**Kick-off: compact transformer substation kiosk, 40 kVA**

Rural network companies need a small kiosk at the end of a 10 kV cable, to supply farms, pumps and hamlets at 400/230 V, 50 Hz. It arrives complete, is set on its plinth by crane and is connected the same day. We plan 150 a year. Works cost must stay under EUR 15,000, transformer included.

**Site and transport**
- Existing plinths: four M16 anchors at 3280 x 1600 mm. All cables enter from below.
- At most 3.9 m long, 2.5 m wide and 2.5 m high; at most 2.5 t with oil.
- Outdoors at -45 to +40 °C, IP23, snow 1 kPa, wind 0.5 kPa on the shut doors.

**Electrical**
- Highest voltage 12 kV, impulse 75 kV; network fault 12.5 kA for 1 s.
- High-voltage fuses to IEC 60282-1, body 292 mm, which customers stock.
- Four outgoing low-voltage feeders, the largest 63 A.

**People**
- One person isolates the transformer and changes fuses by hand, with no more than 250 N on any handle. That person must see the break.
- Nobody may reach the fuses or the transformer until they are switched off and earthed.
- Low-voltage fitters have no high-voltage permit. They must be able to work without entering that part.
- If an arc burns inside, its gas must not be driven at the operator.

**Service**
- The transformer can be exchanged without taking the roof off.
- A leaking transformer must not lose oil to the ground.

Processes and suppliers are open. Please come back with a layout, the main sizes and an honest list of what still has to be tested.

# The design

## What the numbers ask for

- Currents are small: 40,000 / (1.732 x 10,000) = 2.31 A in, 58 A out. The 12.5 kA fault, not the load, sizes the high-voltage (HV) bars.
- A 12.5 kA fault peaks at about 2.5 x 12.5 = 31 kA.
- For a 75 kV impulse I keep 120 mm of air between bare HV parts and earth.
- The anchors fix the body at about 3.4 m long. I make it 3400 x 1960, with walls to 2100.

## Three bays in one line

The HV bay takes 900 of the length, the low-voltage (LV) bay 750, and the transformer has the 1750 between them. Each end has its own doors, so the two crews never share a doorway. The transformer's HV bushings face one bay and its LV bushings the other, so no bars cross above it.

| Choice | Taken | Alternative | Why it loses |
|---|---|---|---|
| Layout | HV, transformer, LV in line | HV and LV side by side at one end | Even at 2.5 m wide, the 1100 LV board leaves under 1.4 m for the HV cells, which take 1840 here; both crews would use one end |
| Housing | Welded steel, 2 mm skin | Concrete, 70 mm walls | 22.4 m² x 0.07 x 2400 = 3.8 t for floor, roof and the walls between the doors; the limit is 2.5 t |
| HV switch | Open blades in air | Vacuum interrupter | Shows no break, so it needs an isolator in series: more cost |
| Transformer exchange | Sideways on rails | Up through the roof | The brief rules out lifting the roof |
| Most bars | Tinned aluminium 30 x 5 | Copper 30 x 5 | 1.34 kg/m instead of 0.41, against the cost aim |

## Cells that stay live

The incoming cables stay live whatever our switch does. They get a cell of their own behind a steel divider. The switch has its own cell above the fuses, because its upper contacts also stay live. An insulating deck separates it from the fuse cell, and a 6 mm polycarbonate window shows the blades.

Only the fuse cell has a gate. The order of work is forced:

1. Switch off. A bar between two notched cams stops both switches from being closed together.
2. Earth on. Until then the earthing handle lies across the gate.
3. Turn the key beside the handle. This locks the earth on and frees the key.
4. That one key opens the gate or a transformer doorway. Sprung catches hold it there until the doorway is shut again.

The switch cell and the fuse cell each vent through about 0.2 m² of slots (130 and 128 slots of 160 x 10) into the transformer bay, away from the operator. The cable cell vents over its divider into the switch cell.

## A switch that a slow hand can't spoil

A hand-speed blade would draw a long arc. So the hand only takes a spring over dead centre, and the handle's dogs then let the shaft run ahead. To open, the shaft turns 45° freely before it strikes the blades' crank tube. To close, the hand first brings the blades nearly halfway to their jaws, and the spring then throws them home.

The spring has a rate of 31 N/mm and is pressed 63 mm at dead centre: about 1950 N. Its greatest torque while closing is about 80 N m, or 80 / 0.38 = 211 N at the grip. Friction brings my estimate to 230 N.

The main contacts part at about 8° of blade travel and the arcing tip leaves its fork at about 11°, inside a narrow acrylic chute. With the blades 50° open, about 165 mm of air remains to the jaw.

## Bars against 31 kA

Phases stand 200 apart. The force is 0.2 x 0.866 x 31.25² / 0.2 = 846 N/m. The riser's longest span is 740, so 0.846 x 740² / 8 / 750 = 77 MPa. Soft aluminium would yield, so the risers and top bars are 6101-T6. The LV bars are soft 1350, except the copper feeder bars.

## Transformer and its oil

- The stepped core has 65 cm² net. At 231 V / 100 turns = 2.31 V a turn it runs at 2.31 / (4.44 x 50 x 0.0065) = 1.6 T.
- Current density is 58 / 22.5 = 2.6 A/mm² in the LV strip and 2.31 / 0.88 = 2.6 in the HV wire.
- The tank holds 105 litres with 10 litres of air above. From 20 to 100 °C the oil grows by 105 x 0.00075 x 80 = 6.3 litres.
- At 100 °C the oil fills 111 litres. A tray 1100 long would hold only 110, so the one below is 1250 long: 1.246 x 1.796 x 0.056 m = 125 litres.

## Roof, doors and lifting

Rafters of 3 mm sheet carry the snow: 0.875 N/mm x 2030² / 8 over a notched depth of 119 gives 64 MPa. Two 20 mm rafters end in four lugs and are bolted to the frame with M16. The roof is welded and coated separately, then bolted on after the equipment.

Wind suction on an end leaf is 893 N, so about 223 N reaches each bolt tip. The 25 x 4 slide bolts run through guides 52 from their tips: 223 x 52 / 66.7 = 174 MPa.

## Made without dedicated tools where 150 a year won't pay for them

| Pieces | Material | Process | What it asks of the shape |
|---|---|---|---|
| Skins, partitions, doors | steel DC01 | laser or turret, folded | one thickness, relieved corners |
| Frame | mild steel S235 tube | sawn, welded | square or mitred ends |
| Switch cheeks, cams, levers | S235 plate | laser; cheeks also folded | flat profiles, tapped in place |
| HV and LV bars | aluminium 6101-T6, 1350 | sawn, bent flat | large bend radii in the hard bar |
| Contacts, blades | copper ETP, silvered | milled, sawn | simple blocks and flats |
| Arcing forks | phosphor bronze | milled | thin sprung legs |
| Post insulators, 21 a kiosk | cast epoxy on brass | pressure gelled | one shape everywhere: 3150 a year share a mould |
| Core | grain-oriented steel | sheared, stacked | four strip widths |
| Bushings | porcelain | turned, fired | round, generous edges |

Bought: fuses, arresters, tap changer, oil fittings, buffers, breakers, meters, current transformers, glands and fasteners.

## Order of assembly

1. Weld the body and coat it.
2. Build the switch-fuse unit on the bench, lower it in and bolt it to the divider.
3. Hang core and coils under the cover, lower them into the tank, fill, and slide the transformer in through a side doorway.
4. Fit the wired LV board and its bars.
5. Hang the doors.
6. Bolt the roof on, then close the switch and cable cells.

## Check against the brief

| Target | Verdict |
|---|---|
| 3.9 x 2.5 x 2.5 m | Met: 3470 x 2180 over the lugs x 2263 |
| Plinth anchors, cables from below | Met: four 18 mm holes for M16 at 3280 x 1600, and gland plates in both floors |
| Connected the same day | Not shown; to be timed on the first kiosk |
| 2.5 t | Estimate 1950 kg; to be weighed, since the steelwork may add 150 |
| EUR 15,000 | Not costed. Aluminium bars, cut-and-folded sheet and the air switch serve it |
| 150 a year | Served by general-purpose processes; capacity not checked |
| 75 kV impulse | To be tested |
| 12.5 kA, 1 s | Riser 77 MPa and 12,500 / 150 = 83 A/mm²; to be tested |
| 292 fuses, four feeders | Met: 25, 25, 40 and 63 A, though the transformer limits their sum to 58 A |
| Snow 1 kPa | Met by calculation, 64 MPa in the rafter against 235 |
| Wind 0.5 kPa | The slide bolts hold by calculation, 174 MPa against 235; the leaves' long free edges are to be tested |
| -45 to +40 °C, IP23 | Not yet met in the cold, the rest to be tested; room for the oil to swell is there. Common NBR stiffens near -30 °C and moulded-case breakers are commonly rated only to -25 °C, so the gaskets need a cold-resistant grade, and the LV board a heater or breakers made for the cold; neither is in the model yet |
| 250 N | Estimate 230 N at the switch, about 80 N at the earthing handle with its present single set of blades; to be tested. The switch has only 20 N in hand, so its friction and the spring's tolerance have to be worked out first, and the 380 arm made longer if they need more. The pull that frees a fuse from its clips must be worked out too |
| Visible break, forced earthing | Partly missed. Cams and key force the order, but the earth is applied below the fuses: a blown fuse leaves its upper clip isolated, not earthed. A second set of earthing blades, moved by the same handle, must earth the upper clips; its room, its fault rating and the pull on the handle have to be worked out. The three poles stand in line behind the window, so the view of the rear ones is to be tried |
| LV work kept apart | Met: own end doors and a dead-front board |
| Arc gas away from operator | Vents face away; to be arc-tested |
| Exchange under the roof | Met: a 500 wide transformer through a 1620 doorway |
| Oil kept | Met: the tray holds 125 litres and the oil fills 111 at 100 °C, which leaves 14, or 6 mm of height, for a plinth slightly out of level |
| Crane lift | Estimate 165 MPa on two lugs; to be load-tested |

Trade-offs, of which I accept all but the first:
- A blown fuse doesn't trip the switch, so one phase can be lost alone. Pump motors would then overheat, and the other two phases would share 400 V unevenly, so a phase-failure relay that senses uneven voltages must trip the LV main breaker; all four feeders go dark with it. The relay and the trip coil need a fused supply from ahead of that breaker, since the metering circuit starts behind it and is dead until it closes; the room and wiring for it have to be worked out.
- There is no built-in voltage indicator, only three holes for a detector.
- Work in the cable cell or on the switch needs the cable isolated and earthed at its feeding end.

Open points, not yet in the model that follows; all three hold up its release:
- earthing above the fuses
- the trip on a lost phase
- gaskets for -45 °C, and a heater or cold-rated breakers in the LV board

design.py (build123d, millimetres) builds the pieces and their assembly, and ends with product, the parts list, where each made piece names the folder of its shop programs. Its other words: bodies: what moves as one, the first standing still; joins: how the copies of a body hold; joints: a tree, each at 0 in the pose drawn; stops: copies that meet at the end of a range; loops: pins that close a linkage; followers: pushed along until they touch; springs: their two ends; order: each copy with the way it comes from, and how far; show: about six seconds of the product at work; stands: false if it is held, hung or bolted down; mounted: what a wall, door or bench holds; limbs: a latch, tab or flap that bends as part of its piece; carries: the load of its use; yearly: how many are made in a year; spec: the ratings, loads, sizes and flows of such a product; tools: tool points with their payload; harnesses: wires and cables with their ends, holds and runs, cut to length; fills: oil, gas, sand, potting or vacuum in a vessel, not drawn. Part 1 of 11:

FILE: design.py
"""Kiosk transformer substation, 40 kVA, 10/0.4 kV: HV bay at -x, transformer in the middle, LV bay at +x."""

from collections import namedtuple
from functools import cache
from itertools import pairwise
from math import atan2, cos, degrees, dist, radians, sin, sqrt, tan

from build123d import *


# ---------------------------------------------------------------- Sizes: housing
LENGTH, WIDTH, WALL_TOP = 3400, 1960, 2100
MID = 50  # middle of the side openings: the HV bay is deeper than the LV bay
SKIN, PLATE = 2, 3
PLATE_R, PLUG_HOLE, SLING_HOLE = 6, 6, 14  # corner of a cover; holes for a plug weld and for a shackle
RUNNING, SLIP, HOLE_PLAY = 0.1, 0.2, 0.3  # across a bearing or square, a pivot or welded hub, a cut hole
BASE_W, BASE_H, BASE_T = 80, 60, 4  # width and wall
POST_W, POST_D, TUBE_T = 100, 60, 3
TOP_W, TOP_H, TOP_PROUD = 60, 80, 10
POST_TOP = WALL_TOP - TOP_H
POST_H = POST_TOP - BASE_H
HEADER_H, LINTEL = 30, 30
SIDE_OPEN, END_OPEN = 1620, WIDTH - 2 * POST_D
SIDE_TOP = POST_TOP - HEADER_H
FLANGE, PANEL_SUNK = 25, 8
HV_PANEL = LENGTH / 2 + MID - SIDE_OPEN / 2 - 2 * POST_W
LV_PANEL = HV_PANEL - 2 * MID
DRIP_L, DRIP_Z, DRIP_LEG, DRIP_OUT, DRIP_FALL = 1740, 2052, 18, 36, 35
CROSS_W, CROSS_L, VENT_D = 40, WIDTH - 2 * BASE_W, 6
FLOOR, FLOOR_END = BASE_H + PLATE, LENGTH / 2 - 42
TRAY_W, TRAY_DEEP = 1250, 58  # holds 125 litres; the oil fills 111 at 100 C
ANCHOR_X, ANCHOR_Y, ANCHOR_D, ANCHOR_SLEEVE, SLEEVE_HOLE = 1640, 800, 18, 22, 22.5  # for M16
RAIL_W, RAIL_H, RAIL_T, RAIL_L, TRACK = 50, 80, 5, 1870, 400  # transformer rails
HV_WALL, LV_WALL, LOWER_H = -800, 950, 1200  # faces of the partitions
EARTH_STRIP, EARTH_PITCH, EARTH_TERMINAL = (3200, 40, 4), 3100, (30, 25)  # on the rear base rail
BARRIER_Z, BARRIER, BARRIER_EDGE = 1200, (1640, 30, 70), 5
HOOK_LEGS, HOOK_PITCH, HOOK_PLAY = (80, 45), 1618, 1
PANEL_GAP, PANEL_HOLDS, PANEL_PIN, PANEL_PIN_IN, PANEL_POST_IN = 1.5, (450, 1550), (8, 12), 15, 40  # the cable cell's wall comes off

# ---------------------------------------------------------------- Sizes: roof
ROOF_L, ROOF_W, FASCIA_H, SLOPE = 3460, 2030, 90, 4
RIDGE_H = FASCIA_H + ROOF_W / 2 * tan(radians(SLOPE))
ROOF_SHEET = (3470, 1052)
EAVE_FOOT, RAFTER_FOOT = 70, 60
PURLIN, PURLIN_FROM_RIDGE, PURLIN_PLAY = (20, 40, 2), (30, 360, 690), 0.5
LUG_PITCH, LUG_OUT, LUG_H, LIFTING_T, LUG_EYE, LUG_R = 2540, 75, 82, 20, 32, 8
LUG_NECK_Z, RAFTER_BELLY, RAFTER_DEEP, ROOF_BOLT_Y = 12, (920, -15), 110, 950
EAR_Y, EAR_H, EAR_PLAY, LUG_T = (900, 974), 70, 4, 10  # ears on the top rails, to which the roof is bolted
SHACKLE_NOTCH = (120, 30)  # over each lug, so that a shackle stands up
TOP_INNER = WIDTH / 2 + TOP_PROUD - TOP_W

# ---------------------------------------------------------------- Sizes: doors (X to the right, Y inward from the wall)
DOOR_PROUD, EDGE_GAP, MEET_GAP, END_GAP, SWING = 18, 3, 2, 4, 110
DOOR_IN = SKIN - DOOR_PROUD
HINGE_Z, HINGE_D, HINGE_L, HINGE_PIN, HINGE_WASHER = (345, 1725), 22, 60, 12, 2
SOCKET_L, HINGE_BEVEL, PIN_HEAD_D, PIN_HEAD_H = 64, 3, 18, 4
SOCKET_DEEP, PIN_SHANK, PIN_L, PIN_KNURL = 48, 11.85, 105, (12.06, 15)
HINGE_OFFSET, HINGE_FLAT = 2, 10  # a knuckle is welded on its flat, and bored off centre so that it clears the face that swings past it
HINGE_OUT = HINGE_FLAT + HINGE_OFFSET
LOUVRE_L, LOUVRE_W, LOUVRE_H, LOUVRE_PITCH, LOUVRES = 300, 25, 10, 30, 6
BANK_Z = (295, 1800)
MESH, MESH_HOLE, MESH_PITCH, MESH_COUNT = (340, 220, 1), (66, 8), (72, 11), (4, 16)
STIFFENER_Z, STIFFENER, STIFFENER_IN, STILE_PLAY = (650, 1400), (20, 40, 2), 10, 0.5
OVERLAP_W, OVERLAP_T, OVERLAP_X = 40, 4, -10
SIGN_SIDE, SIGN_Z, SIGN_T, SIGN_R = 120, 1580, 1, 4
STOP, STOP_T, STOP_Y, KEEPER_T = 25, 3, 14, 4  # angle round each opening
SEAL_W, SEAL_T = 20, 10  # squeezed 3 by the leaf's edge
LOCK_X, LOCK_Z, LOCK_D, LOCK_FLANGE, LOCK_OUT, LOCK_THREAD = 100, 1015, 44, 4, 15, 20
LOCK_BOSS, LOCK_CONE, KEY_WELL = 30, 7, 20
LATCH_IN, HINGE_DOWN, KEEPER_L = 58, 200, 94  # latch and upper hinge of an inner door, from the edges of its opening
SPINDLE_D, SPINDLE_THREAD, WAVE_GAP, WAVE_T = 12, 11, 0.7, 0.5
KEY_SQUARE, KEY_SEAT, KEY_COLLAR, KEY_SUNK = 8, 2, (18, 3), 2
TRAP_D, TRAP_Z = 25, (7, 12)  # the transformer doors and the HV gate take the interlock key, whose bit turns in a groove
LOCK_SPIGOT, LOCK_FLAT = (24, 1.8), 10.3  # a flat on its spigot fixes the angle of such a lock
KEY_CODE, CODE_PLAY, CODE_PILOT = ((5, 5), (-5, 4.5), (-5, -3), (1, -6.5), (6.5, -2)), 1.02, 9.5  # its five uneven corners
CATCH_D, CATCH_L, CATCH_CUP, CATCH_SPARE, CATCH_TRAVEL = 40, 28, (26, 10), 1, 10.5  # the catch that senses a shut leaf
CATCH_AT, ROD_NOTCH, NOTCH_DEEP = (140, 27), (86, 148), 10  # it stands beside a lock rod, and springs into its notch; from the rod's tip
CATCH_SPRING, STRIKER_X = (20, 1.2, 3, 28, 9), (-12, 61)  # outside, wire, coils, free, fitted: 20 N pressed and 9 N out
STRIKER_T, STRIKER_Y, STRIKER_NOSE, STRIKER_AT = 6, (22, 45), 14, (6, 11)  # the striker on the frame; its nose from the middle of the catch
LOCK_THROW, LOCK_PLATE_W, LOCK_PLATE_T = 35, 32, 6
PLATE_SQUARE_L = LOCK_PLATE_T - 0.2
FLAT_W, FLAT_T, ROD_W, ROD_T, ROD_Y, TIP_GAP, RAMP_ANGLE = 20, 4, 25, 8, 17.5, 6, 40  # flat bar; rods and bolts
GUIDE_FROM_TIP, GUIDE_RIM, GUIDE_PLAY = 52, 9, (1, 0.6)  # the angle that a rod or bolt runs through
BOSS_D, BOSS_L, BOSS_THREAD, GUIDE_L, GUIDE_FOOT = 16, 20, 12, ROD_Y - DOOR_IN, 25
SHOULDER_D, SHOULDER_L, SHOULDER_HEAD, SHOULDER_THREAD, RUN_D = 10, FLAT_T + WAVE_GAP, (16, 5), 10, 10.3
BOLT_X, BOLT_L, BOLT_SCREW, BOLT_THROW, BOLT_GRIP = 60, 200, 140, 30, 26  # slide bolts
BRACKET_W, STAY_W, STAY_T, STAY_BLOCK = 30, 28, 8, (140, 25, 40)
STAY_ON_FRAME, STAY_ON_LEAF, TRACK_ENDS = 200, 300, (45, 795)  # from the hinge: the pivot, the runner of an open leaf, and its track
STAY_SPARE, STAY_OVERRUN, STAY_NOTCH = 5, 14, 12
BOND_Z, BOND_Y, BOND_IN, LUG_THICK, HEAVY_LUG = (500, 600), 48, 70, 1, 3  # earth bosses on post and leaf

# ---------------------------------------------------------------- Sizes: HV bay
SCREEN_X, SCREEN_DEEP, GATE_Y, SILL = -1620, 60, (-500, 330), FLOOR + HEADER_H
SIGHT, SIGHT_AT, PANE_LAP, PANE_T = (340, 250), (-185, 1635), 20, 6  # glazed window in the fixed transom over the gate
RELIEF_SLOT, RELIEF_PITCH = (160, 10), (175, 20)  # arc vents toward the transformer bay
SWITCH_RELIEF, FUSE_RELIEF = ((450, 1750), (5, 26)), ((170, 1040), (8, 16))  # middle and count: 0.2 m2 each, which passes a 5 MW arc at 0.06 bar
GATE_LOCK_IN, GATE_CRANK, GATE_STIFFENER_Z = 80, 45, (490, 820)  # the lock plate swings that far below and above level
GATE_BAR, GATE_BAR_END, GATE_FREE = (32, 67), 20, 22  # edges of the locking bar, from the jamb; the lift from which its catch can drop in
TEETH_Z, TOOTH_H, TOOTH_TIP, COMB, COMB_T = (205, 535, 865, 1195), 24, 15, (12, 30), 10  # back and lugs of the keeper, from the jamb
GATE_BLOCK, GATE_BLOCK_H = (-15, 45), 20  # from its screw
DECK_T, DECK_GAP, DECK_LAP, DECK_PORT, DECK_BACK = 6, 3, 25, (60, 35), 566  # insulating deck between fuses and switch
CELL_WELL, CELL_WELL_Y, DECK_SCREW_X = 600, (-265, 150), (-1530, -850)  # the steel floor round it keeps 120 from what is live
DIVIDER_Y, DIVIDER_TOP, UNIT_SHIFT = 580, 1790, 25  # the switch-fuse unit is lowered that far in front of its place
DIVIDER_L = HV_WALL - SCREEN_X - PLATE
HATCH_AT, HATCH, HATCH_LAP = (745, 800), (230, 800), 25  # opening to the cable cell
HATCH_STRAP, HATCH_STRAP_PITCH, PROBE_D, PROBE_HOLES = (300, 18), 760, 11, ((30, 60), (-45, 60), (-85, 60))  # its inner screen
STAPLE, STAPLE_H, STAPLE_UP = (6, 30), 30, 190  # for the padlock on its cover
BAR_W, BAR_T, EDGE_R, BAR_HOLE, BAR_END = 30, 5, 1.2, 11, 15  # bar end 30
BAR_BEND, HARD_BEND = 2.5, 3  # radius of a bar's middle line, in thicknesses: soft bar, and the hard bar of the HV bay
POLE_X, POLE_PITCH = -1200, 200
POLES = (-POLE_PITCH, 0, POLE_PITCH)
UNIT_W, CHEEK_T, CHEEK_W, CHEEK_FOOT, CHEEK_Z = 660, 6, 150, 55, (400, 1780)
UNIT_BOLT_IN, UNIT_BOLT_Z, SLING_IN = 35, (520, 1070, 1640), 35
SEAT_Y, CHANNEL = 450, (60, 30, 4)
INSULATOR_H, INSULATOR_CORE, INSULATOR_FOOT, INSERT_PROUD, SHED_R, SHED_SLOPE, RESIN_EDGE = 130, 50, (58, 12), 1, 2.5, 15, 3
POST_SHEDS, ARRESTER_SHEDS = (30, INSULATOR_CORE, 80, 20, 5), (25, 56, 96, 27, 4)  # height of the first, core, rim, pitch, count
INSERT_D, INSERT_L, INSERT_THREAD, INSERT_WAIST, INSERT_GROOVE = 20, 30, 21, 17, (10, 14)
INSERT_END_R, ELECTRODE_END_R, ELECTRODE_L = 3, 8, 60  # leaves 40 of resin to the earthed insert
LIVE_Y = SEAT_Y - INSULATOR_H
FUSE_BODY, FUSE_D, CAP_D, CAP_L = 292, 56, 45, 33  # IEC 60282-1, HV fuse 292
JAW_Z, FOOT_Z, FUSE_TOP_Z = 1720, 1360, 1230  # rows of insulators
FUSE_LOW_Z = FUSE_TOP_Z - FUSE_BODY - CAP_L
CLIP_T, CLIP_AXIS, CLIP_PRELOAD = 1.5, 38, 2  # each jaw is bent 2 degrees further than it sits
CLIP_LEGS, CLIP_LEAN, CLIP_BEND = (22, 18, 8), 30, 3  # below and above the cap's middle, and the flare
CONTACT_T, TONGUE, TONGUE_H, LEAD_IN, PIVOT_H, FOOT_LIP = 8, (25, 65), 58, 2, 40, 3
PIVOT = (LIVE_Y - BAR_T - PIVOT_H, FOOT_Z + sum(TONGUE) / 2)
BLADE_L, BLADE_PINS, TIP = 330, (0, 90, 225), (312, 370)
BLADE_PACK = CONTACT_T + 2 * BAR_T
CONTACT_SPRING = (15, 1.8, 3, 20, 16)  # outside, wire, coils, free, fitted: 62 N, which gives 78 N on each side of a tongue
WIPE = 0.5  # by which a tongue or tip spreads each side of its contact
FORK_Z, FORK, FORK_ROOT, FORK_SLOT, FORK_THREAD = 1765, (16, 20, 100), 25, CONTACT_T - 2 * WIPE, 11
FORK_LEG, FORK_LAND, FORK_FLEX = 2.5, 18, 0.8  # each leg presses with 20 N, at 60 MPa; degrees that it has room for
CHUTE_T, CHUTE_L, CHUTE_R, CHUTE_BOLTS = 12, 165, 12, ((19, 0), (140, 24))
MOUTH_DEEP, MOUTH_FLARE = 9, 30  # the chute's mouth gathers a tip that is 5 out of line
CHUTE_Y, CHAMBER_W, CHAMBER_DEEP, FORK_SEAT_W, POCKET_R = (-23, 32), 32, CONTACT_T / 2 + 1, FORK[1] + 0.2, 6
SHAFT_Y, SWITCH_Z, EARTH_Z, THROW = 505, 1470, 695, 90
SHAFT_D, JOURNAL_D, SHAFT_SQUARE, SQUARE_L, SHAFT_THREAD = 30, 25, 17, 32, 20
BEARING_D, BEARING_L, BEARING_FLANGE, BEARING_OVAL, BEARING_BOLTS = 35, 12, 8, (90, 42), 64
CRANK_R, CRANK_ANGLE, CRANK_HUB, LINK_T, LINK_PLAY = 110, 60, 58, 6, 0.25
DEAD_CENTRE, LOST_MOTION = 25, 45  # from 'on': the spring is 20 degrees over centre when the shaft takes the crank tube along
FREE_TRAVEL, EARTH_FREE_TRAVEL, TANG_W, HANDLE_WASHER = 65, 50, 14, 40  # each shaft runs that far ahead of its handle
CRANK_TUBE_D, CRANK_TUBE_BORE, TUBE_BUSH_D, TUBE_BUSH_L, TUBE_BUSH_FLANGE, TUBE_BUSH_PRESS = 40, 32, 34, 20, 3, 0.08
DRIVER_IN, LEVER_HUB, DISC_R, DISC_IN = 27, 50, 58, 3
STOP_ARMS, STOP_ARM_R, STOP_LEVER_IN, STOP_LEVER_T, STOP_BLOCK, BUFFER = (65, -135), 60, 25, 12, (40, 45, 15), (40, 25)
EARTH_STOP_ARMS, EARTH_STOP_R = (180, -90), 70
CAM_OUT, CAM_R, CAM_T, CAM_ARM, CAM_STOP_R, STOP_POST_L = 18, 62, 8, 80, 45, 30
NOTCH, NOTCH_AT, NOTCH_FLANK = 8, 135, 60
TOGGLE_REACH, TRUNNION, SPRING_ROD_D, SPRING_SEAT, SPRING_COLLAR, SPRING_EYE = 260, 30, 18, 25, 30, (-12, 20)
TOGGLE_SPRING = (28, 4.5, 24, 190)  # of the earthing switch: outside, wire, coils, free; 250 N at the stops, 670 N over centre
SWITCH_SPRING = (30, 5.5, 20, 203)  # 2000 N over centre; 68 N m at the strike, and 78 where jaws, forks and bearings hold back with 56
TRUNNION_PIN_L, INTERLOCK_GUIDES = 21, (800, 1370)
CHEEK_BOSS, SHAFT_BOSS_IN = (465, 835), 95  # ends of the earthing shaft's bond
UNIT_BOSS, DIVIDER_BOSS = (520, 440), (-880, 280)  # ends of the unit's bond: y, z on the rear cheek and x, z on the divider
HUB_L, CHIP_ROOM, HANDLE_L, HANDLE_T, GRIP_L, GRIP_R, GRIP_NECK = 88, 3, 380, 10, 40, 17, (10, 12)
EARTH_HUB_L, EARTH_HANDLE_L, EARTH_GRIP_L, HANDLE_ARCH = 110, 320, 35, ((85, 38), (240, 0))  # the earthing handle keeps 25 from gate, key and bridge
HUB_HOLE, PADLOCK_R, PADLOCK_HOLE, PADLOCK_BRIDGE = 34, 270, 11, (300, 20)
KEY_LOCK_REACH, KEY_LOCK_ANGLE = 87, 198  # from the earthing shaft
SECTOR_R, SECTOR_HUB, SECTOR_ANGLES, SECTOR_PLAY = 35, 28, (100, 150), 0.5
KEY_BRACKET_W, KEY_BRACKET_FOOT, KEY_BRACKET_BOLTS, CHEEK_EAR_H = 50, 64, ((31, -10), (53, -10)), 70
KEY_D, KEY_L, KEY_SOCKET, KEY_HOLE, KEY_DRAW = 18, 82, 10, 26, 60
KEY_BIT, KEY_BAR, KEY_BAR_Z, DOWEL_PRESS = (3, 6), (6, 70), 73, 0.02  # dowel pins: diameter, length
KNIFE_BOLTS, KNIFE_L = (50, 80), 280
TAIL_Z, BUS_Z, BUS_LAP_Y = 737.5, CHEEK_Z[1] + INSULATOR_H + BAR_T / 2, 495  # middle planes of the level bars
RISER_Y = DIVIDER_Y + PLATE + INSULATOR_H
TRESTLE_X, TRESTLE_Y, TRESTLE_END = -1520, 95, -240  # under the tail bars; it keeps 120 from the earthing contacts
CABLE_PAD_Z, ARRESTER_Z, RISER_POST_Z, LINK_KNEE = 800, 950, 1690, 125
WALL_BUSH_ENDS, WALL_BUSH_LAPS = (-132, 148), (-157, 173)  # from the flange's seat
WALL_BUSH_FLANGE, WALL_BUSH_BOLTS, WALL_BUSH_HOLE = (140, 14), 116, 90
WALL_BUSH_ROWS, WALL_BUSH_SHEDS = (-112, 40), (56, 84, 22, 5)
HV_ENTRY, HV_GLAND_PLATE, HV_GLAND, GLAND_LAP = (POLE_X, 745), (560, 200), 40, 30
CABLE_D, CABLE_CLEAT, CABLE_CLEAT_Z, CABLE_BRACKET = 26, (500, 30, 25), 330, (300, 60)  # for single cores of 50 mm2
SCREEN_BOSS = (-1540, 450)  # x, z of the earth boss for the cables' screens

# ---------------------------------------------------------------- Sizes: transformer (z from the tank's underside)
SKID_W, SKID_H, SKID_T, SKID_L = 80, 40, 4, 460
TANK_Z = BASE_H + RAIL_H + SKID_H
TANK_W, TANK_L, TANK_H = 300, 686, 680
FIN_T, FIN_GAP, FIN_DEEP, FIN_PITCH, FINS, FIN_RIM = 1.5, 6, 100, 45, 14, 60
RIM, RIM_T, RIM_HOLE = 40, 4, 24
RIM_W = TANK_W + 2 * FIN_T
RIM_LONG_HOLES, RIM_SHORT_HOLES = [95 * (k - 3.5) for k in range(8)], (-120, 0, 120)
GASKET_W, GASKET_T, GASKET_STOP, COVER_T = 34, 5, 4, 6  # the cover is drawn down on the stop bars: 20% squeeze
BUSH_GASKET_T, BUSH_SEAT, SEAL_RING_T, HV_GASKET_D, CUSHION_T = 4, 3, 3, 87, 2
COVER_Z = TANK_H + GASKET_STOP
COVER_TOP = COVER_Z + COVER_T
CORE_STEPS = ((95, 30), (85, 52), (70, 70), (50, 86))  # strip width, stack: 65 cm2 net, 1.6 T
YOKE_H, CORE_T, CORE_STRIP = CORE_STEPS[0][0], CORE_STEPS[-1][1], 0.3
HZ, HV_VOLTS, HV_AMPS, LV_VOLTS, LV_AMPS = 50, 10000, 2.31, 400, 58
LV_TURNS, LV_STRIP, HV_TURNS, HV_WIRE = 100, (7.5, 3), 2625, 1.06  # 2500 HV turns on the middle tap
WINDOW_Z, WINDOW_H, END_RING_T, END_COLLAR_H = 105, 320, 20, 25
COIL_H = WINDOW_H - 2 * END_RING_T
FORMER_R, LV_R, DUCT_R, BARRIER_R, HV_R, COIL_R = 50, 52, 63, 70, 75, 94  # 12 from HV to LV and to the next phase, each with a barrier; 28 kV needs 11.2
STICKS, STICK_W, OIL_GROOVE, LEAD_GROOVE, PHASE_BARRIER = 6, 8, (16, 10), (40, 15), (120, 3)
CLAMP_H, CLAMP_W, CLAMP_T, CLAMP_L, LINER_T = 80, 40, 4, 600, 2
CLAMP_BOLT_Y, TIE_X, TIE_Y, TIE_L, TIE_IN = 275, 68, 100, 650, 20
CLEAT, CLEAT_Y, LEAD_X = (50, 25, 10), 50, 95  # the long star lead runs over two cleats
LEAD_RAIL_X, LEAD_RAIL_L, LEAD_RAIL_FOOT = (88, 115), 450, 140  # the HV and tap leads are taped to its edge
STRAP_W, STRAP_T = 20, 1
HANGER_D, HANGER_L, HANGER_THREAD = 25, 40, 25
LOCATOR_L, LOCATOR_TIP, LOCATOR_HOLE = 45, (6, 14), 17
HV_BUSH_X, HV_BUSH_HOLE, HV_BUSH_STUDS = -65, 74, 123  # bushing 12/250
HV_BUSH_H, HV_BUSH_TAIL, HV_BUSH_FLANGE, RING_STUD_L = 200, 100, 20, 45  # the tail stays under oil at -45 C
HV_BUSH_D, HV_BUSH_BORE, HV_BUSH_SPIGOT, HV_BUSH_COLLAR, HV_BUSH_NECK_Z, CLAMP_RING = 108, 16, 70, 92, 48, (150, 97)
HV_BUSH_SHEDS, LV_BUSH_SHEDS, CLAY_EDGE, GASKET_STRETCH = (75, 56, 94, 35, 4), (27, 38, 50, 18, 2), 5, (1.5, 0.6)
LV_BUSH_X, LV_BUSH_HOLE, LV_BUSH_D, LV_BUSH_H, LV_BUSH_UNDER = 105, 28, 50, 60, 25  # bushing 1/250
LV_BUSH_BORE, LV_BUSH_SPIGOT, LV_BUSH_FLANGE, LV_PITCH = 14, (26, 20), 10, 80
NEUTRAL_Y, *LV_PHASES = (LV_PITCH * (k - 1.5) for k in range(4))
STEM_D, STEM_TAIL, STEM_FREE, STEM_THREAD, STEM_COLLAR = 12, 20, 36, 40, (28, 12)
STEM_CAP_D, STEM_CAP_H, CAP_LIFT, SEAL_RING_D, SEAL_ROOM, SEAL_SQUEEZED = 40, 12, 0.8, 32, 37, 0.8 * SEAL_RING_T
TAP_AT, WELL_AT = (25, 280), (0, -290)
NECKS = FILLER_AT, GAUGE_AT, BREATHER_AT = (100, -250), (100, 205), (115, 295)
TANK_LUG_AT, TANK_LUG_W, TANK_LUG_EYE_Z = (-60, 320), 60, 35
WELL_D, WELL_Z, WELL_BORE_L, WELL_THREAD, WELL_TAP = 25, (-100, 40), 130, 16, 16  # the thermometer's well reaches into the top oil
POINTER, POINTER_R = ((-45, 9), (10, 12), (36, 0)), 3  # half outline of the tap handle
TAPS, TAP_STEP, TAP_DIAL_D, TAP_TICKS, TICK = 5, 30, 88, (34, 42), (0.4, 0.3)  # a tick's width and depth
TAP_FIRST, TAP_PITCH, TAP_PHASE_PITCH, TAP_RACK_Z, TAP_NECK_H, TAP_HANDLE_Z = -420, 20, 135, (-115, -85), 20, 24
TAP_TERMINALS = [TAP_FIRST + TAP_PHASE_PITCH * phase + TAP_PITCH * tap for phase in range(3) for tap in range(TAPS)]
TAP_ANGLES = [TAP_STEP * (tap - TAPS // 2) for tap in range(TAPS)]
NECK_D, NECK_BORE, NECK_H, NECK_THREAD, NECK_TAP = 50, 30, 60, 36, 20
FLOAT, FLOAT_STEM, OIL_LEVEL, OIL_RANGE = (28, 40), 6, 47, (12, 92)  # under the cover: the oil stands at 47 at 20 C, 74 at -45 C and 14 at 100 C
DRAIN_Z, DRAIN_THREAD, DRAIN_BOSS_D = 30, 16, 30
TANK_BOSS, RAIL_BOSS_Y = (100, 30), -500  # ends of the tank's bond: beside the drain, and on a rail

# ---------------------------------------------------------------- Sizes: LV bay
BOARD_W, BOARD_DEEP, BOARD_TOP, BOARD_DOOR_TOP = 1100, 400, 1900, 1760
BOARD_X = LV_WALL + BOARD_DEEP
BOARD_FLANGE, BOARD_BOLT_Y, BOARD_BOLT_Z, BOARD_TOP_SCREWS = 35, 570, (300, 1100, 1750), 300
DEVICE_X, BUS_RAIL_X, DEVICE_H, TERMINAL_H, NOSE_H, STANDOFF_H = 1304, 1264, 60, 25, 8, 30
MAIN_Z, MAIN_TERMINALS, MAIN_SCREWS, MAIN_NOSE = 1560, 120, 260, (100, 80)
CT_Z, CT_SCREWS = 1425, 46
BUSBAR_Z, BUSBAR_L, STANDOFF_Y, SENSE_Y = (1320, 1260, 1200), 1000, 440, 480
FEEDER_Z, FEEDERS = 980, ((-350, 25), (-220, 25), (220, 40), (350, 63))  # y, amps
BREAKER, BREAKER_NOSE, BREAKER_POLES, BREAKER_TERMINALS = (75, 130), (75, 50), (-25, 0, 25), 110
BREAKER_SCREWS, TOGGLE_H, FEEDER_BAR, FEEDER_END = ((-12.5, 35), (12.5, -35)), 55, (15, 3), 9
DIN_Y, DIN_L, DIN_H, DIN_SCREWS, MODULE = 360, 300, 7.5, 275, 18  # IEC 60715, rail 35 x 7.5
DIN_ROW = {"Meter breaker": 3, "Energy meter": 7, "Lighting breaker": 1, "Service socket": 2.5}  # modules
DIN_W = MODULE * sum(DIN_ROW.values())
DEVICE_RAIL, BUS_RAIL, FEEDER_RAIL = (1505, 270), (1260, 180), (FEEDER_Z, 150)  # middle, height
LV_LAP_X, LV_RISE_X, LV_OVER_Z = 1015, 1080, 1670
LV_WINDOW, BAR_CLEAT, BAR_CLEAT_BOLTS = (340, 90), (420, 70, 10), (380, 100)
FASCIA_Z, DIALS, LAMP_Y, LAMP_SCREWS = (BOARD_TOP + BOARD_DOOR_TOP) / 2, (-150, -50, 50, 150), -400, 180
METER, METER_CUTOUT, SCALE_R, SCALE_TICKS, LAMP_HOLE, DIN_WINDOW, NOSE_ROOM = 72, 68, 44, 9, 25, 46, 4
NEUTRAL_BOSS, BOARD_BOSS, JOGGLE_FLAT = (-30, -140), (-70, 80), 20  # bosses: from the board's front and the neutral bar
CASE_BOSS, FLOOR_BOSS = (1230, 130), (1070, -500)  # ends of the board's bond: x, z on its left side and x, y on the floor
LACING_AT, LACING_D, LACING_L = (1245, 1790), 8, 1116  # x, z of the rod that the instrument wires are tied to
TOP_TIES = (290, 390)  # along the device rail's upper flange
SIDE_LACING, SIDE_TIES = (540, 838), (420, 515, 655, 775, 890, 1075, 1175, 1275)  # y, z of a second rod up the board's right side, and the heights of its ties
LOW_TIES, UP_TIES = [(y, CT_Z + 15) for y in (490, 400, 305, 235)], [(195, z) for z in (1500, 1620)]  # on bridges cut in the device rail
TIE_SLOT, TIE_BRIDGE = (8, 4), 10
LV_ENTRY, LV_GLAND_PLATE, LV_GLAND, LV_GLANDS = (1190, 0), (200, 880), 32, (-350, -220, 0, 220, 350)
NARROW_RAIL, CABLE_RAIL_AT, STRAP_SLOT, STRAP_SLOTS = 60, (1178, 520), (5, 14), 30  # the feeder cables are strapped to this rail

# ---------------------------------------------------------------- Sizes: standard parts
HEX = {5: (8, 3.5, 4.7), 6: (10, 4, 5.2), 8: (13, 5.3, 6.8), 10: (16, 6.4, 8.4), 12: (18, 7.5, 10.8), 16: (24, 10, 14.8), 20: (30, 12.5, 10)}  # flats, head, nut
PAN = {4: (8, 3.1), 4.8: (9.1, 4), 5: (9.5, 3.7), 6: (12, 4.6)}
WASHER = {10: (10.5, 20, 2), 12: (13, 24, 2.5)}
CONICAL = {5: (5.3, 11, 1.2), 6: (6.4, 14, 1.5), 8: (8.4, 18, 2), 10: (10.5, 23, 2.5), 12: (13, 29, 3)}  # DIN 6796, pressed flat
CLEAR = {4: 4.5, 5: 5.5, 6: 6.6, 8: 9, 10: 11, 12: 13.5, 16: 17.5}
TAPPING_PILOT = 3.8  # for tapping screws 4.8
PITCH = {4: 0.7, 5: 0.8, 6: 1, 8: 1.25, 10: 1.5, 12: 1.75, 16: 1.5, 20: 1.5, 32: 1.5, 36: 2, 40: 1.5}
TAP_DRILL = {4: 3.3, 5: 4.2, 6: 5, 8: 6.8, 10: 8.5, 12: 10.2, 16: 14.5, 36: 34}
RELIEF = {8: (6.2, 2), 10: (7.8, 2.5), 12: (9.5, 3), 20: (17.8, 2.5)}  # diameter, width of a thread's undercut
CIRCLIP = (9.6, 13.2, 1)  # DIN 471 for a pin of 10: groove, outside, thickness
CLINCH_HOLE, CLINCH_SHANK, CLINCH_BODY = 8.7, 0.9, (11, 4)  # self-clinching nut M6
FLANGE_NUT, TOOTHED_WASHER = {8: (17.9, 8), 12: (26, 12)}, {6: (11, 0.7), 8: (14, 0.8)}  # outside, height
THROUGH = 4000
ON_PLANE = (Align.CENTER, Align.CENTER, Align.MIN)
SIDES = (-1, 1)


def polar(r, angle, about=(0, 0)):
    return about[0] + r * cos(radians(angle)), about[1] + r * sin(radians(angle))


def heading(a, b):
    return degrees(atan2(b[1] - a[1], b[0] - a[0]))


def span(size, middle=0):
    return middle - size / 2, middle + size / 2


def corners(a, b, about=(0, 0)):
    return [(about[0] + i * a / 2, about[1] + j * b / 2) for i in SIDES for j in SIDES]


def circle_of(d, count, about=(0, 0), start=45):
    return [polar(d / 2, start + 360 * k / count, about) for k in range(count)]


# ---------------------------------------------------------------- Sizes that follow
LOCK_HOLE, WAVE_SEAT = LOCK_THREAD + HOLE_PLAY, (WAVE_GAP - WAVE_T) / 2
STAY_IN, LONG_SHOULDER = HINGE_OUT + STOP_Y + STOP_T + STAY_BLOCK[1] / 2, STAY_T + WAVE_GAP
STAY_L = (Vector(STAY_ON_LEAF, STAY_IN).rotate(Axis.Z, -SWING) - Vector(STAY_ON_FRAME, STAY_IN)).length
LUG_X, LUG_Z = span(LUG_PITCH, MID), PLATE + LUG_H / 2
PANEL_POST_L, TALL_POST_L, CATCH_Y = POST_D - PANEL_SUNK - SKIN, CATCH_SPARE + CATCH_L + CATCH_TRAVEL, DOOR_IN + CATCH_SPARE + CATCH_L
CATCH_IN, EAR_ASIDE = TIP_GAP + CATCH_AT[0], (LIFTING_T + LUG_T) / 2
GATE_LIFT, GATE_CATCH_X = 2 * LOCK_THROW * sin(radians(GATE_CRANK)), GATE_BAR[1] + CATCH_D / 2 - NOTCH_DEEP + LEAD_IN
GATE_PIN = polar(LOCK_THROW, 180 + GATE_CRANK, (GATE_LOCK_IN, LOCK_Z))
TRESTLE_Z = TAIL_Z - BAR_T / 2 - INSULATOR_H
CHEEK_X = POLE_X - UNIT_W / 2
DECK_X, DECK_Y, DECK_Z = (SCREEN_X + SCREEN_DEEP + DECK_GAP, HV_WALL - PLATE - DECK_GAP), LIVE_Y - BAR_T / 2, FUSE_TOP_Z + CHANNEL[0] / 2 + TALL_POST_L
GATE_TOP = DECK_Z + DECK_T - LINTEL + STOP_T
DECK_SCREWS = [(x, y) for x in DECK_SCREW_X for y in (CELL_WELL_Y[0], CELL_WELL_Y[1] - DECK_LAP)]
DECK_POSTS = [(x, SEAT_Y + CHANNEL[1] / 2) for x in span(2 * POLE_PITCH, POLE_X)]
CAM_X = CHEEK_X - CAM_OUT - CAM_T
SHAFT_SHOULDERS = (CAM_OUT + BEARING_L + LINK_PLAY, CAM_OUT + UNIT_W - BEARING_L - LINK_PLAY)
HUB_SOCKET, CRANK_SHOULDER = SQUARE_L - CAM_T + 1, LINK_T + 2 * LINK_PLAY
PIN_GROOVE = -BLADE_PACK - CONTACT_SPRING[-1]
CRANK_THROW = THROW - LOST_MOTION
CRANK_TUBE_IN = DRIVER_IN + CONTACT_T + LINK_PLAY + TUBE_BUSH_FLANGE
CRANK_TUBE_L = UNIT_W - BEARING_L - LINK_PLAY - TUBE_BUSH_FLANGE - CRANK_TUBE_IN
CRANK_PIN = polar(CRANK_R, CRANK_ANGLE, (SHAFT_Y, SWITCH_Z))
LINK_PIN = (PIVOT[0], PIVOT[1] + BLADE_PINS[1])
CAM_LEAD = THROW / 2 - DEAD_CENTRE
TOGGLE_L, SWITCH_ON_L, SWITCH_OFF_L = (dist(polar(CAM_ARM, off_centre), (TOGGLE_REACH, 0)) for off_centre in (THROW / 2, DEAD_CENTRE, THROW - DEAD_CENTRE))
TOGGLE_FITTED, SWITCH_FITTED = (reach - SPRING_SEAT - TRUNNION / 2 for reach in (TOGGLE_L, SWITCH_ON_L))
TANG_L = HANDLE_T + HOLE_PLAY
TOGGLE_OUT = CAM_OUT + CAM_T + FLAT_T / 2
INTERLOCK_Z = EARTH_Z + CAM_R + FLAT_W / 2 - NOTCH
LOCK_DEEP = DOOR_PROUD + ROD_Y - LOCK_PLATE_T
KEY_LOCK_AT = polar(KEY_LOCK_REACH, KEY_LOCK_ANGLE, (SHAFT_Y, EARTH_Z))
KEY_LOCK_X = CAM_X + (CAM_T - LOCK_PLATE_T) / 2 - LOCK_DEEP
SECTOR_STOP = polar(SECTOR_R, SECTOR_ANGLES[1])[0]
KEY_BRACKET_HOLES = [(SECTOR_STOP - u, v) for u, v in KEY_BRACKET_BOLTS]
KEY_BRACKET_SEATS = [(KEY_LOCK_AT[0] + y, KEY_LOCK_AT[1] + z) for y, z in KEY_BRACKET_HOLES]
KEY_FLOOR = KEY_SEAT + KEY_COLLAR[1]
KEY_BIT_Z = sum(TRAP_Z) / 2 - KEY_FLOOR
CABLE_CLEAT_BOLTS = [(x, 0) for x in span(POLE_PITCH)]
JUMPER_X = HV_WALL + SKIN + WALL_BUSH_LAPS[0]
HV_LINK_X = HV_WALL + SKIN + WALL_BUSH_LAPS[1]
TAP_TOP = TAP_HANDLE_Z + PLATE_SQUARE_L
HV_STEM_L = CUSHION_T + HV_BUSH_TAIL + HV_BUSH_H + STEM_CAP_H + STEM_FREE
LV_STEM_L = 2 * CUSHION_T + LV_BUSH_UNDER + COVER_T + BUSH_SEAT + LV_BUSH_H + STEM_CAP_H + STEM_FREE
STEM_STACK = BUSH_SEAT + STEM_CAP_H + HEX[STEM_D][2]
HV_BAR_Z = TANK_Z + COVER_TOP + HV_BUSH_H + STEM_STACK + BAR_T / 2
LV_BAR_Z = TANK_Z + COVER_TOP + LV_BUSH_H + STEM_STACK + BAR_T / 2
MAIN_IN_Z, MAIN_OUT_Z = MAIN_Z + MAIN_TERMINALS / 2, MAIN_Z - MAIN_TERMINALS / 2
NEUTRAL_Z = 2 * LV_BAR_Z - MAIN_IN_Z
TERMINAL_X, BUSBAR_X = DEVICE_X + TERMINAL_H, BUS_RAIL_X + STANDOFF_H
MAIN_PADS = [(k * LV_PITCH, s * MAIN_TERMINALS / 2) for s in SIDES for k in (-1, 0, 1)]
BREAKER_PADS = [(x, s * BREAKER_TERMINALS / 2) for s in SIDES for x in BREAKER_POLES]
COVER_ROWS = {(s, 0, 0): [(s * (RIM_W / 2 + RIM_HOLE), y) for y in RIM_LONG_HOLES] for s in SIDES}
COVER_ROWS |= {(0, s, 0): [(x, s * (TANK_L / 2 + RIM_HOLE)) for x in RIM_SHORT_HOLES] for s in SIDES}
COVER_BOLTS = [p for row in COVER_ROWS.values() for p in row]
HATCH_SCREWS = [(s * (HATCH[0] + HATCH_LAP) / 2, k * (HATCH[1] / 2 - HATCH_LAP)) for s in SIDES for k in (-1, 0, 1)]
STAPLE_AT = (HATCH_SCREWS[0][0], STAPLE_UP)


# ================================================================ Features used by many pieces
def drill(plane, d, spots, depth=None):
    """Holes square to the plane: through all, or to a depth along its normal."""
    with BuildSketch(plane) as holes:
        with Locations(*spots):
            Circle(d / 2)
    extrude(holes.sketch, amount=depth or THROUGH, both=not depth, mode=Mode.SUBTRACT)


def pierce(plane, size, spots):
    """Rectangular openings through all."""
    with BuildSketch(plane) as openings:
        with Locations(*spots):
            Rectangle(*size)
    extrude(openings.sketch, amount=THROUGH, both=True, mode=Mode.SUBTRACT)


def block(xs, ys, zs, mode=Mode.ADD):
    with Locations((sum(xs) / 2, sum(ys) / 2, sum(zs) / 2)):
        Box(*(abs(b - a) for a, b in (xs, ys, zs)), mode=mode)


def turn(*profile, mode=Mode.ADD):
    """Revolves a profile of (radius, z) about Z; a third size rounds that corner."""
    with BuildSketch(Plane.XZ) as section:
        Polygon(*[corner[:2] for corner in profile], align=None)
        for r, z, rounding in (corner for corner in profile if len(corner) > 2):
            fillet(section.vertices().sort_by_distance((r, z))[0], rounding)
    revolve(section.sketch.faces(), axis=Axis.Z, mode=mode)


def tap_blind(d, z, depth):
    """A tapped hole on the axis, from z upward or downward; its core hole goes two pitches further."""
    way, core = (1 if depth > 0 else -1), TAP_DRILL[d] / 2
    floor = z + depth + way * 2 * PITCH[d]
    turn((0, z), (d / 2, z), (d / 2, z + depth), (core, z + depth), (core, floor), (0, floor + way * 0.6 * core), mode=Mode.SUBTRACT)


def threaded_end(d, shoulder, tip):
    """Outline of a thread from its undercut at the shoulder to its bevelled tip."""
    way, (root, width) = (1 if tip > shoulder else -1), RELIEF[d]
    return [(root / 2, shoulder), (root / 2, shoulder + way * width), (d / 2, shoulder + way * width), (d / 2, tip - way), (d / 2 - 1, tip)]


def hexagon(flats, z, height):
    with BuildSketch(Plane.XY.offset(z)) as head:
        RegularPolygon(flats / 2, 6, major_radius=False)
    extrude(head.sketch, amount=height)


def folded(plane, line, t, radii=None):
    """Section of sheet or bar bent along a middle line; the inside radius is one thickness unless given."""
    points = [Vector(p) for p in line]
    ways = [(b - a).normalized() for a, b in pairwise(points)]
    left = [Vector(-w.Y, w.X) for w in ways]
    out = [v * t / 2 for v in (left[0], *((a + b) / (1 + a.dot(b)) for a, b in pairwise(left)), left[-1])]
    with BuildSketch(plane) as section:
        Polygon(*[p - o for p, o in zip(points, out)], *[p + o for p, o in zip(points, out)][::-1], align=None)
        for k, r in enumerate(radii or [t] * (len(points) - 2), 1):
            inward = out[k] if ways[k - 1].cross(ways[k]).Z > 0 else -out[k]
            fillet(section.vertices().sort_by_distance(points[k] + inward)[0], r)
            fillet(section.vertices().sort_by_distance(points[k] - inward)[0], r + t)
    return section.sketch


def trough(width, depth, t):
    """Middle line of a folded channel whose back lies on the first axis."""
    return [(-(width - t) / 2, depth), (-(width - t) / 2, t / 2), ((width - t) / 2, t / 2), ((width - t) / 2, depth)]


def tray(width, height, depth=FLANGE, t=SKIN):
    """A panel with its face on XZ and four flanges toward +Y, relieved at the corners."""
    bend, corner_gap = 2 * t, 0.3
    extrude(folded(Plane.XY, trough(width, depth, t), t), amount=height / 2 - bend, both=True)
    extrude(folded(Plane.ZY, trough(height, depth, t), t), amount=width / 2 - bend, both=True)
    for s in SIDES:
        block((s * width / 2, s * (width / 2 - t)), (bend + t, depth), span(height - 2 * (t + corner_gap)))
        block(span(width - 2 * (t + corner_gap)), (bend + t, depth), (s * height / 2, s * (height / 2 - t)))


def tube(length, w, h, wall, plane=Plane.YZ):
    with BuildSketch(plane) as section:
        RectangleRounded(w, h, 2 * wall)
        RectangleRounded(w - 2 * wall, h - 2 * wall, wall, mode=Mode.SUBTRACT)
    extrude(section.sketch, amount=length / 2, both=True)


def angle(length, leg, t):
    """Angle along X, heel on the axis, legs toward +Y and +Z."""
    with BuildSketch(Plane.YZ) as section:
        Polygon((0, 0), (leg, 0), (leg, t), (t, t), (t, leg), (0, leg), align=None)
    extrude(section.sketch, amount=length / 2, both=True)


def channel(length, web, flange, t):
    """Channel along X, back on XZ, flanges toward +Y."""
    block(span(length), (0, flange), span(web))
    block(span(length), (t, flange), span(web - 2 * t), Mode.SUBTRACT)


def mitre(length, y, lean=1):
    """45 degree cuts at both ends of a bar along X, which is that long at y."""
    for s in SIDES:
        split(bisect_by=Plane((s * length / 2, y, 0), z_dir=(s, lean, 0)), keep=Keep.BOTTOM)


def ring(outer, inner, height):
    turn((inner / 2, 0), (outer / 2, 0), (outer / 2, height), (inner / 2, height))


def sheds(first, core, rim, pitch, count):
    """Outline of a row of tapered sheds with round rims, upward."""
    apex = rim / 2 - SHED_R + SHED_R / sin(radians(SHED_SLOPE))
    half = (apex - core / 2) * tan(radians(SHED_SLOPE))
    return [corner for z in range(first, first + count * pitch, pitch) for corner in ((core / 2, z - half), (apex, z, SHED_R), (core / 2, z + half))]


def lever(reach, hub, end, t, turned=0):
    """A flat arm from a hub at the origin to a round end, along X unless it is turned."""
    with BuildSketch() as outline:
        Circle(hub / 2)
        with Locations(polar(reach / 2, turned)):
            SlotCenterToCenter(reach, end, rotation=turned)
    extrude(outline.sketch, amount=t)


def sector(r, start, end, about=(0, 0)):
    """A slice of a disc on XY, between two angles."""
    with BuildSketch() as outline:
        with BuildLine():
            rim = CenterArc(about, r, start, end - start)
            Polyline(rim @ 1, about, rim @ 0)
        make_face()
    return outline.sketch


def slot(start, end, t=FLAT_T):
    """A slot along X in which a shoulder screw runs from start to end."""
    with BuildSketch() as outline:
        with Locations(((start + end) / 2, 0)):
            SlotOverall(abs(end - start) + SHOULDER_D, RUN_D)
    extrude(outline.sketch, amount=t, mode=Mode.SUBTRACT)


def strip(plane, line, w, t):
    extrude(folded(plane, line, t), amount=w / 2, both=True)


def bar(plane, line, w=BAR_W, t=BAR_T, bend=BAR_BEND):
    """Round-edged bar, bent the flat way along a middle line."""
    with BuildLine(plane, mode=Mode.PRIVATE) as middle:
        FilletPolyline(*line, radius=bend * t) if len(line) > 2 else Line(*line)
    start, ahead = (plane.from_local_coords(p) for p in line[:2])
    with BuildSketch(Plane(start, x_dir=plane.z_dir, z_dir=ahead - start)) as section:
        RectangleRounded(w, t, EDGE_R)
    sweep(section.sketch, middle.wire())


def straight_bar(reach, far_hole=BAR_HOLE, far_end=BAR_END):
    """A bar on XY with a hole at the origin and one at reach along X."""
    bar(Plane.XZ, [(-BAR_END, BAR_T / 2), (reach + far_end, BAR_T / 2)])
    drill(Plane.XY, BAR_HOLE, [(0, 0)])
    drill(Plane.XY, far_hole, [(reach, 0)])


# ================================================================ Frame and walls
@cache
def make_base_side_rail():
    with BuildPart() as part:
        tube(LENGTH, BASE_W, BASE_H, BASE_T)
        mitre(LENGTH, -BASE_W / 2)
    return part.part


@cache
def make_base_end_rail():
    with BuildPart() as part:
        tube(WIDTH, BASE_W, BASE_H, BASE_T)
        mitre(WIDTH, -BASE_W / 2)
        anchors = [(s * ANCHOR_Y, (LENGTH - BASE_W) / 2 - ANCHOR_X) for s in SIDES]
        drill(Plane.XY, ANCHOR_D, anchors)
        drill(Plane.XY, SLEEVE_HOLE, anchors, BASE_H)
    return part.part


@cache
def make_anchor_sleeve():
    """Stands in the base tube, and keeps the anchor's nut from crushing it."""
    with BuildPart() as part:
        ring(ANCHOR_SLEEVE, ANCHOR_D, BASE_H - BASE_T)
    return part.part


@cache
def make_cross_member():
    with BuildPart() as part:
        tube(CROSS_L, CROSS_W, BASE_H, TUBE_T)
        drill(Plane.XY, VENT_D, [(0, 0)], -BASE_H)
    return part.part


@cache
def make_oil_tray():
    # The corners are welded tight; the beads that fill their reliefs are left off
    with BuildPart() as part:
        tray(TRAY_W, CROSS_L, TRAY_DEEP)
    return part.part


def gland_screws(size, about=(0, 0)):
    return corners(size[0] - GLAND_LAP, size[1] - GLAND_LAP, about)


def floor_plate(end, entry, gland_plate):
    block((end * FLOOR_END, MID + end * TRAY_W / 2), span(END_OPEN), (0, PLATE))
    pierce(Plane.XY, [v - 2 * GLAND_LAP for v in gland_plate], [entry])
    drill(Plane.XY, CLINCH_HOLE, gland_screws(gland_plate, entry))
    drill(Plane.XY, ANCHOR_D, [(end * ANCHOR_X, s * ANCHOR_Y) for s in SIDES])


@cache
def make_hv_floor():
    with BuildPart() as part:
        floor_plate(-1, HV_ENTRY, HV_GLAND_PLATE)
    return part.part


@cache
def make_lv_floor():
    with BuildPart() as part:
        floor_plate(1, LV_ENTRY, LV_GLAND_PLATE)
    return part.part


@cache
def make_hv_gland_plate():
    """Aluminium, since each phase passes by itself."""
    with BuildPart() as part:
        Box(*HV_GLAND_PLATE, PLATE, align=ON_PLANE)
        drill(Plane.XY, CLEAR[6], gland_screws(HV_GLAND_PLATE))
        drill(Plane.XY, HV_GLAND + HOLE_PLAY, [(x, 0) for x in POLES])  # gland hole M40
    return part.part


@cache
def make_lv_gland_plate():
    with BuildPart() as part:
        Box(*LV_GLAND_PLATE, PLATE, align=ON_PLANE)
        drill(Plane.XY, CLEAR[6], gland_screws(LV_GLAND_PLATE))
        drill(Plane.XY, LV_GLAND + HOLE_PLAY, [(0, y) for y in LV_GLANDS])  # gland hole M32
    return part.part


@cache
def make_transformer_rail():
    with BuildPart() as part:
        channel(RAIL_L, RAIL_H, RAIL_W, RAIL_T)
        drill(Plane.XY, CLEAR[12], [(s * TRACK / 2, RAIL_W / 2) for s in SIDES], RAIL_H)
    return part.part


@cache
def make_post():
    with BuildPart() as part:
        tube(POST_H, POST_W, POST_D, TUBE_T, Plane.XY)
    return part.part


@cache
def make_top_side_rail():
    with BuildPart() as part:
        tube(LENGTH + 2 * TOP_PROUD, TOP_W, TOP_H, TUBE_T)
        mitre(LENGTH + 2 * TOP_PROUD, -TOP_W / 2)
    return part.part


@cache
def make_top_end_rail():
    with BuildPart() as part:
        tube(WIDTH + 2 * TOP_PROUD, TOP_W, TOP_H, TUBE_T)
        mitre(WIDTH + 2 * TOP_PROUD, -TOP_W / 2)
    return part.part


@cache
def make_door_header():
    with BuildPart() as part:
        tube(SIDE_OPEN, POST_D, HEADER_H, SKIN)
    return part.part


@cache
def make_hv_wall_panel():
    with BuildPart() as part:
        tray(HV_PANEL, POST_H)
    return part.part

@cache
def make_cable_wall_panel():
    """Comes off to lay the three cable ends open side by side. It hangs on two pins, and its two bolts are inside, behind the cable cover."""
    with BuildPart() as part:
        tray(HV_PANEL - 2 * PANEL_GAP, POST_H - 2 * PANEL_GAP)
        drill(Plane.YZ, CLEAR[8], [(PANEL_PIN_IN, z - BASE_H - POST_H / 2) for z in PANEL_HOLDS], -HV_PANEL)
    return part.part


@cache
def make_panel_pin():
    with BuildPart() as part:
        Cylinder(PANEL_PIN[0] / 2, PANEL_PIN[1], align=ON_PLANE)
        chamfer(part.edges().sort_by(Axis.Z)[-1], 1)
    return part.part


@cache
def make_panel_post():
    """Its bare end bonds the panel to the frame."""
    with BuildPart() as part:
        tapped_boss(PANEL_POST_L)
    return part.part


@cache
def make_lv_wall_panel():
    with BuildPart() as part:
        tray(LV_PANEL, POST_H)
    return part.part


@cache
def make_drip_strip():
    with BuildPart() as part:
        extrude(folded(Plane.YZ, [(-SKIN / 2, DRIP_LEG), (-SKIN / 2, 0), polar(DRIP_OUT, 180 + DRIP_FALL, (-SKIN / 2, 0))], SKIN), amount=DRIP_L / 2, both=True)
    return part.part


def relief_slots(at, count, middle):
    """They let arc gas out of a cell, away from the operator."""
    with BuildSketch(Plane.XZ) as slots, Locations((at[0], at[1] - middle)), GridLocations(*RELIEF_PITCH, *count):
        Rectangle(*RELIEF_SLOT)
    extrude(slots.sketch, amount=-SKIN, mode=Mode.SUBTRACT)


@cache
def make_hv_partition():
    with BuildPart() as part:
        tray(END_OPEN, LOWER_H)
        seats = [(y, TAIL_Z - FLOOR - LOWER_H / 2) for y in POLES]
        drill(Plane.XZ, WALL_BUSH_HOLE, seats)
        drill(Plane.XZ, CLEAR[8], [p for seat in seats for p in circle_of(WALL_BUSH_BOLTS, 3, seat, 90)])
        relief_slots(*FUSE_RELIEF, FLOOR + LOWER_H / 2)
    return part.part


@cache
def make_lv_partition():
    with BuildPart() as part:
        tray(END_OPEN, LOWER_H)
        middle = FLOOR + LOWER_H / 2
        pierce(Plane.XZ, LV_WINDOW, [(0, LV_BAR_Z - middle)])
        drill(Plane.XZ, CLEAR[8], corners(*BAR_CLEAT_BOLTS, (0, LV_BAR_Z - middle)))
        drill(Plane.XZ, CLEAR[8], [(s * BOARD_BOLT_Y, z - middle) for s in SIDES for z in BOARD_BOLT_Z[:2]])
    return part.part


@cache
def make_hv_upper_partition():
    with BuildPart() as part:
        tray(END_OPEN, WALL_TOP - FLOOR - LOWER_H)
        relief_slots(*SWITCH_RELIEF, (WALL_TOP + FLOOR + LOWER_H) / 2)
    return part.part


@cache
def make_lv_upper_partition():
    with BuildPart() as part:
        tray(END_OPEN, WALL_TOP - FLOOR - LOWER_H)
        drill(Plane.XZ, CLEAR[8], [(s * BOARD_BOLT_Y, BOARD_BOLT_Z[2] - (WALL_TOP + FLOOR + LOWER_H) / 2) for s in SIDES])
    return part.part


@cache
def make_earth_strip():
    with BuildPart() as part:
        Box(*EARTH_STRIP, align=ON_PLANE)
    return part.part


@cache
def make_earth_terminal():
    """Tapped M12, for the site's earth loop and for the bonds that carry a fault of the network."""
    with BuildPart() as part:
        Cylinder(EARTH_TERMINAL[0] / 2, EARTH_TERMINAL[1], align=ON_PLANE)
        chamfer(part.edges().sort_by(Axis.Z)[-1], 1)
        drill(Plane.XY, 12, [(0, 0)])
    return part.part


@cache
def make_barrier_hook():
    with BuildPart() as part:
        mouth = BARRIER[1] + 2 * HOOK_PLAY + 1.5 * FLAT_T
        strip(Plane.YZ, [(FLAT_T / 2, HOOK_LEGS[0]), (FLAT_T / 2, -FLAT_T / 2), (mouth, -FLAT_T / 2), (mouth, HOOK_LEGS[1])], BRACKET_W, FLAT_T)
    return part.part


@cache
def make_barrier():
    with BuildPart() as part:
        Box(*BARRIER, align=ON_PLANE)
        fillet(part.edges().filter_by(Axis.X), BARRIER_EDGE)
    return part.part


# ================================================================ Roof
@cache
def make_roof_sheet():
    with BuildPart() as part:
        block(span(ROOF_SHEET[0]), (-ROOF_SHEET[1], 0), (0, SKIN))
        pierce(Plane.XY, (SHACKLE_NOTCH[0], 2 * SHACKLE_NOTCH[1]), [(x, -ROOF_SHEET[1]) for x in LUG_X])
    return part.part
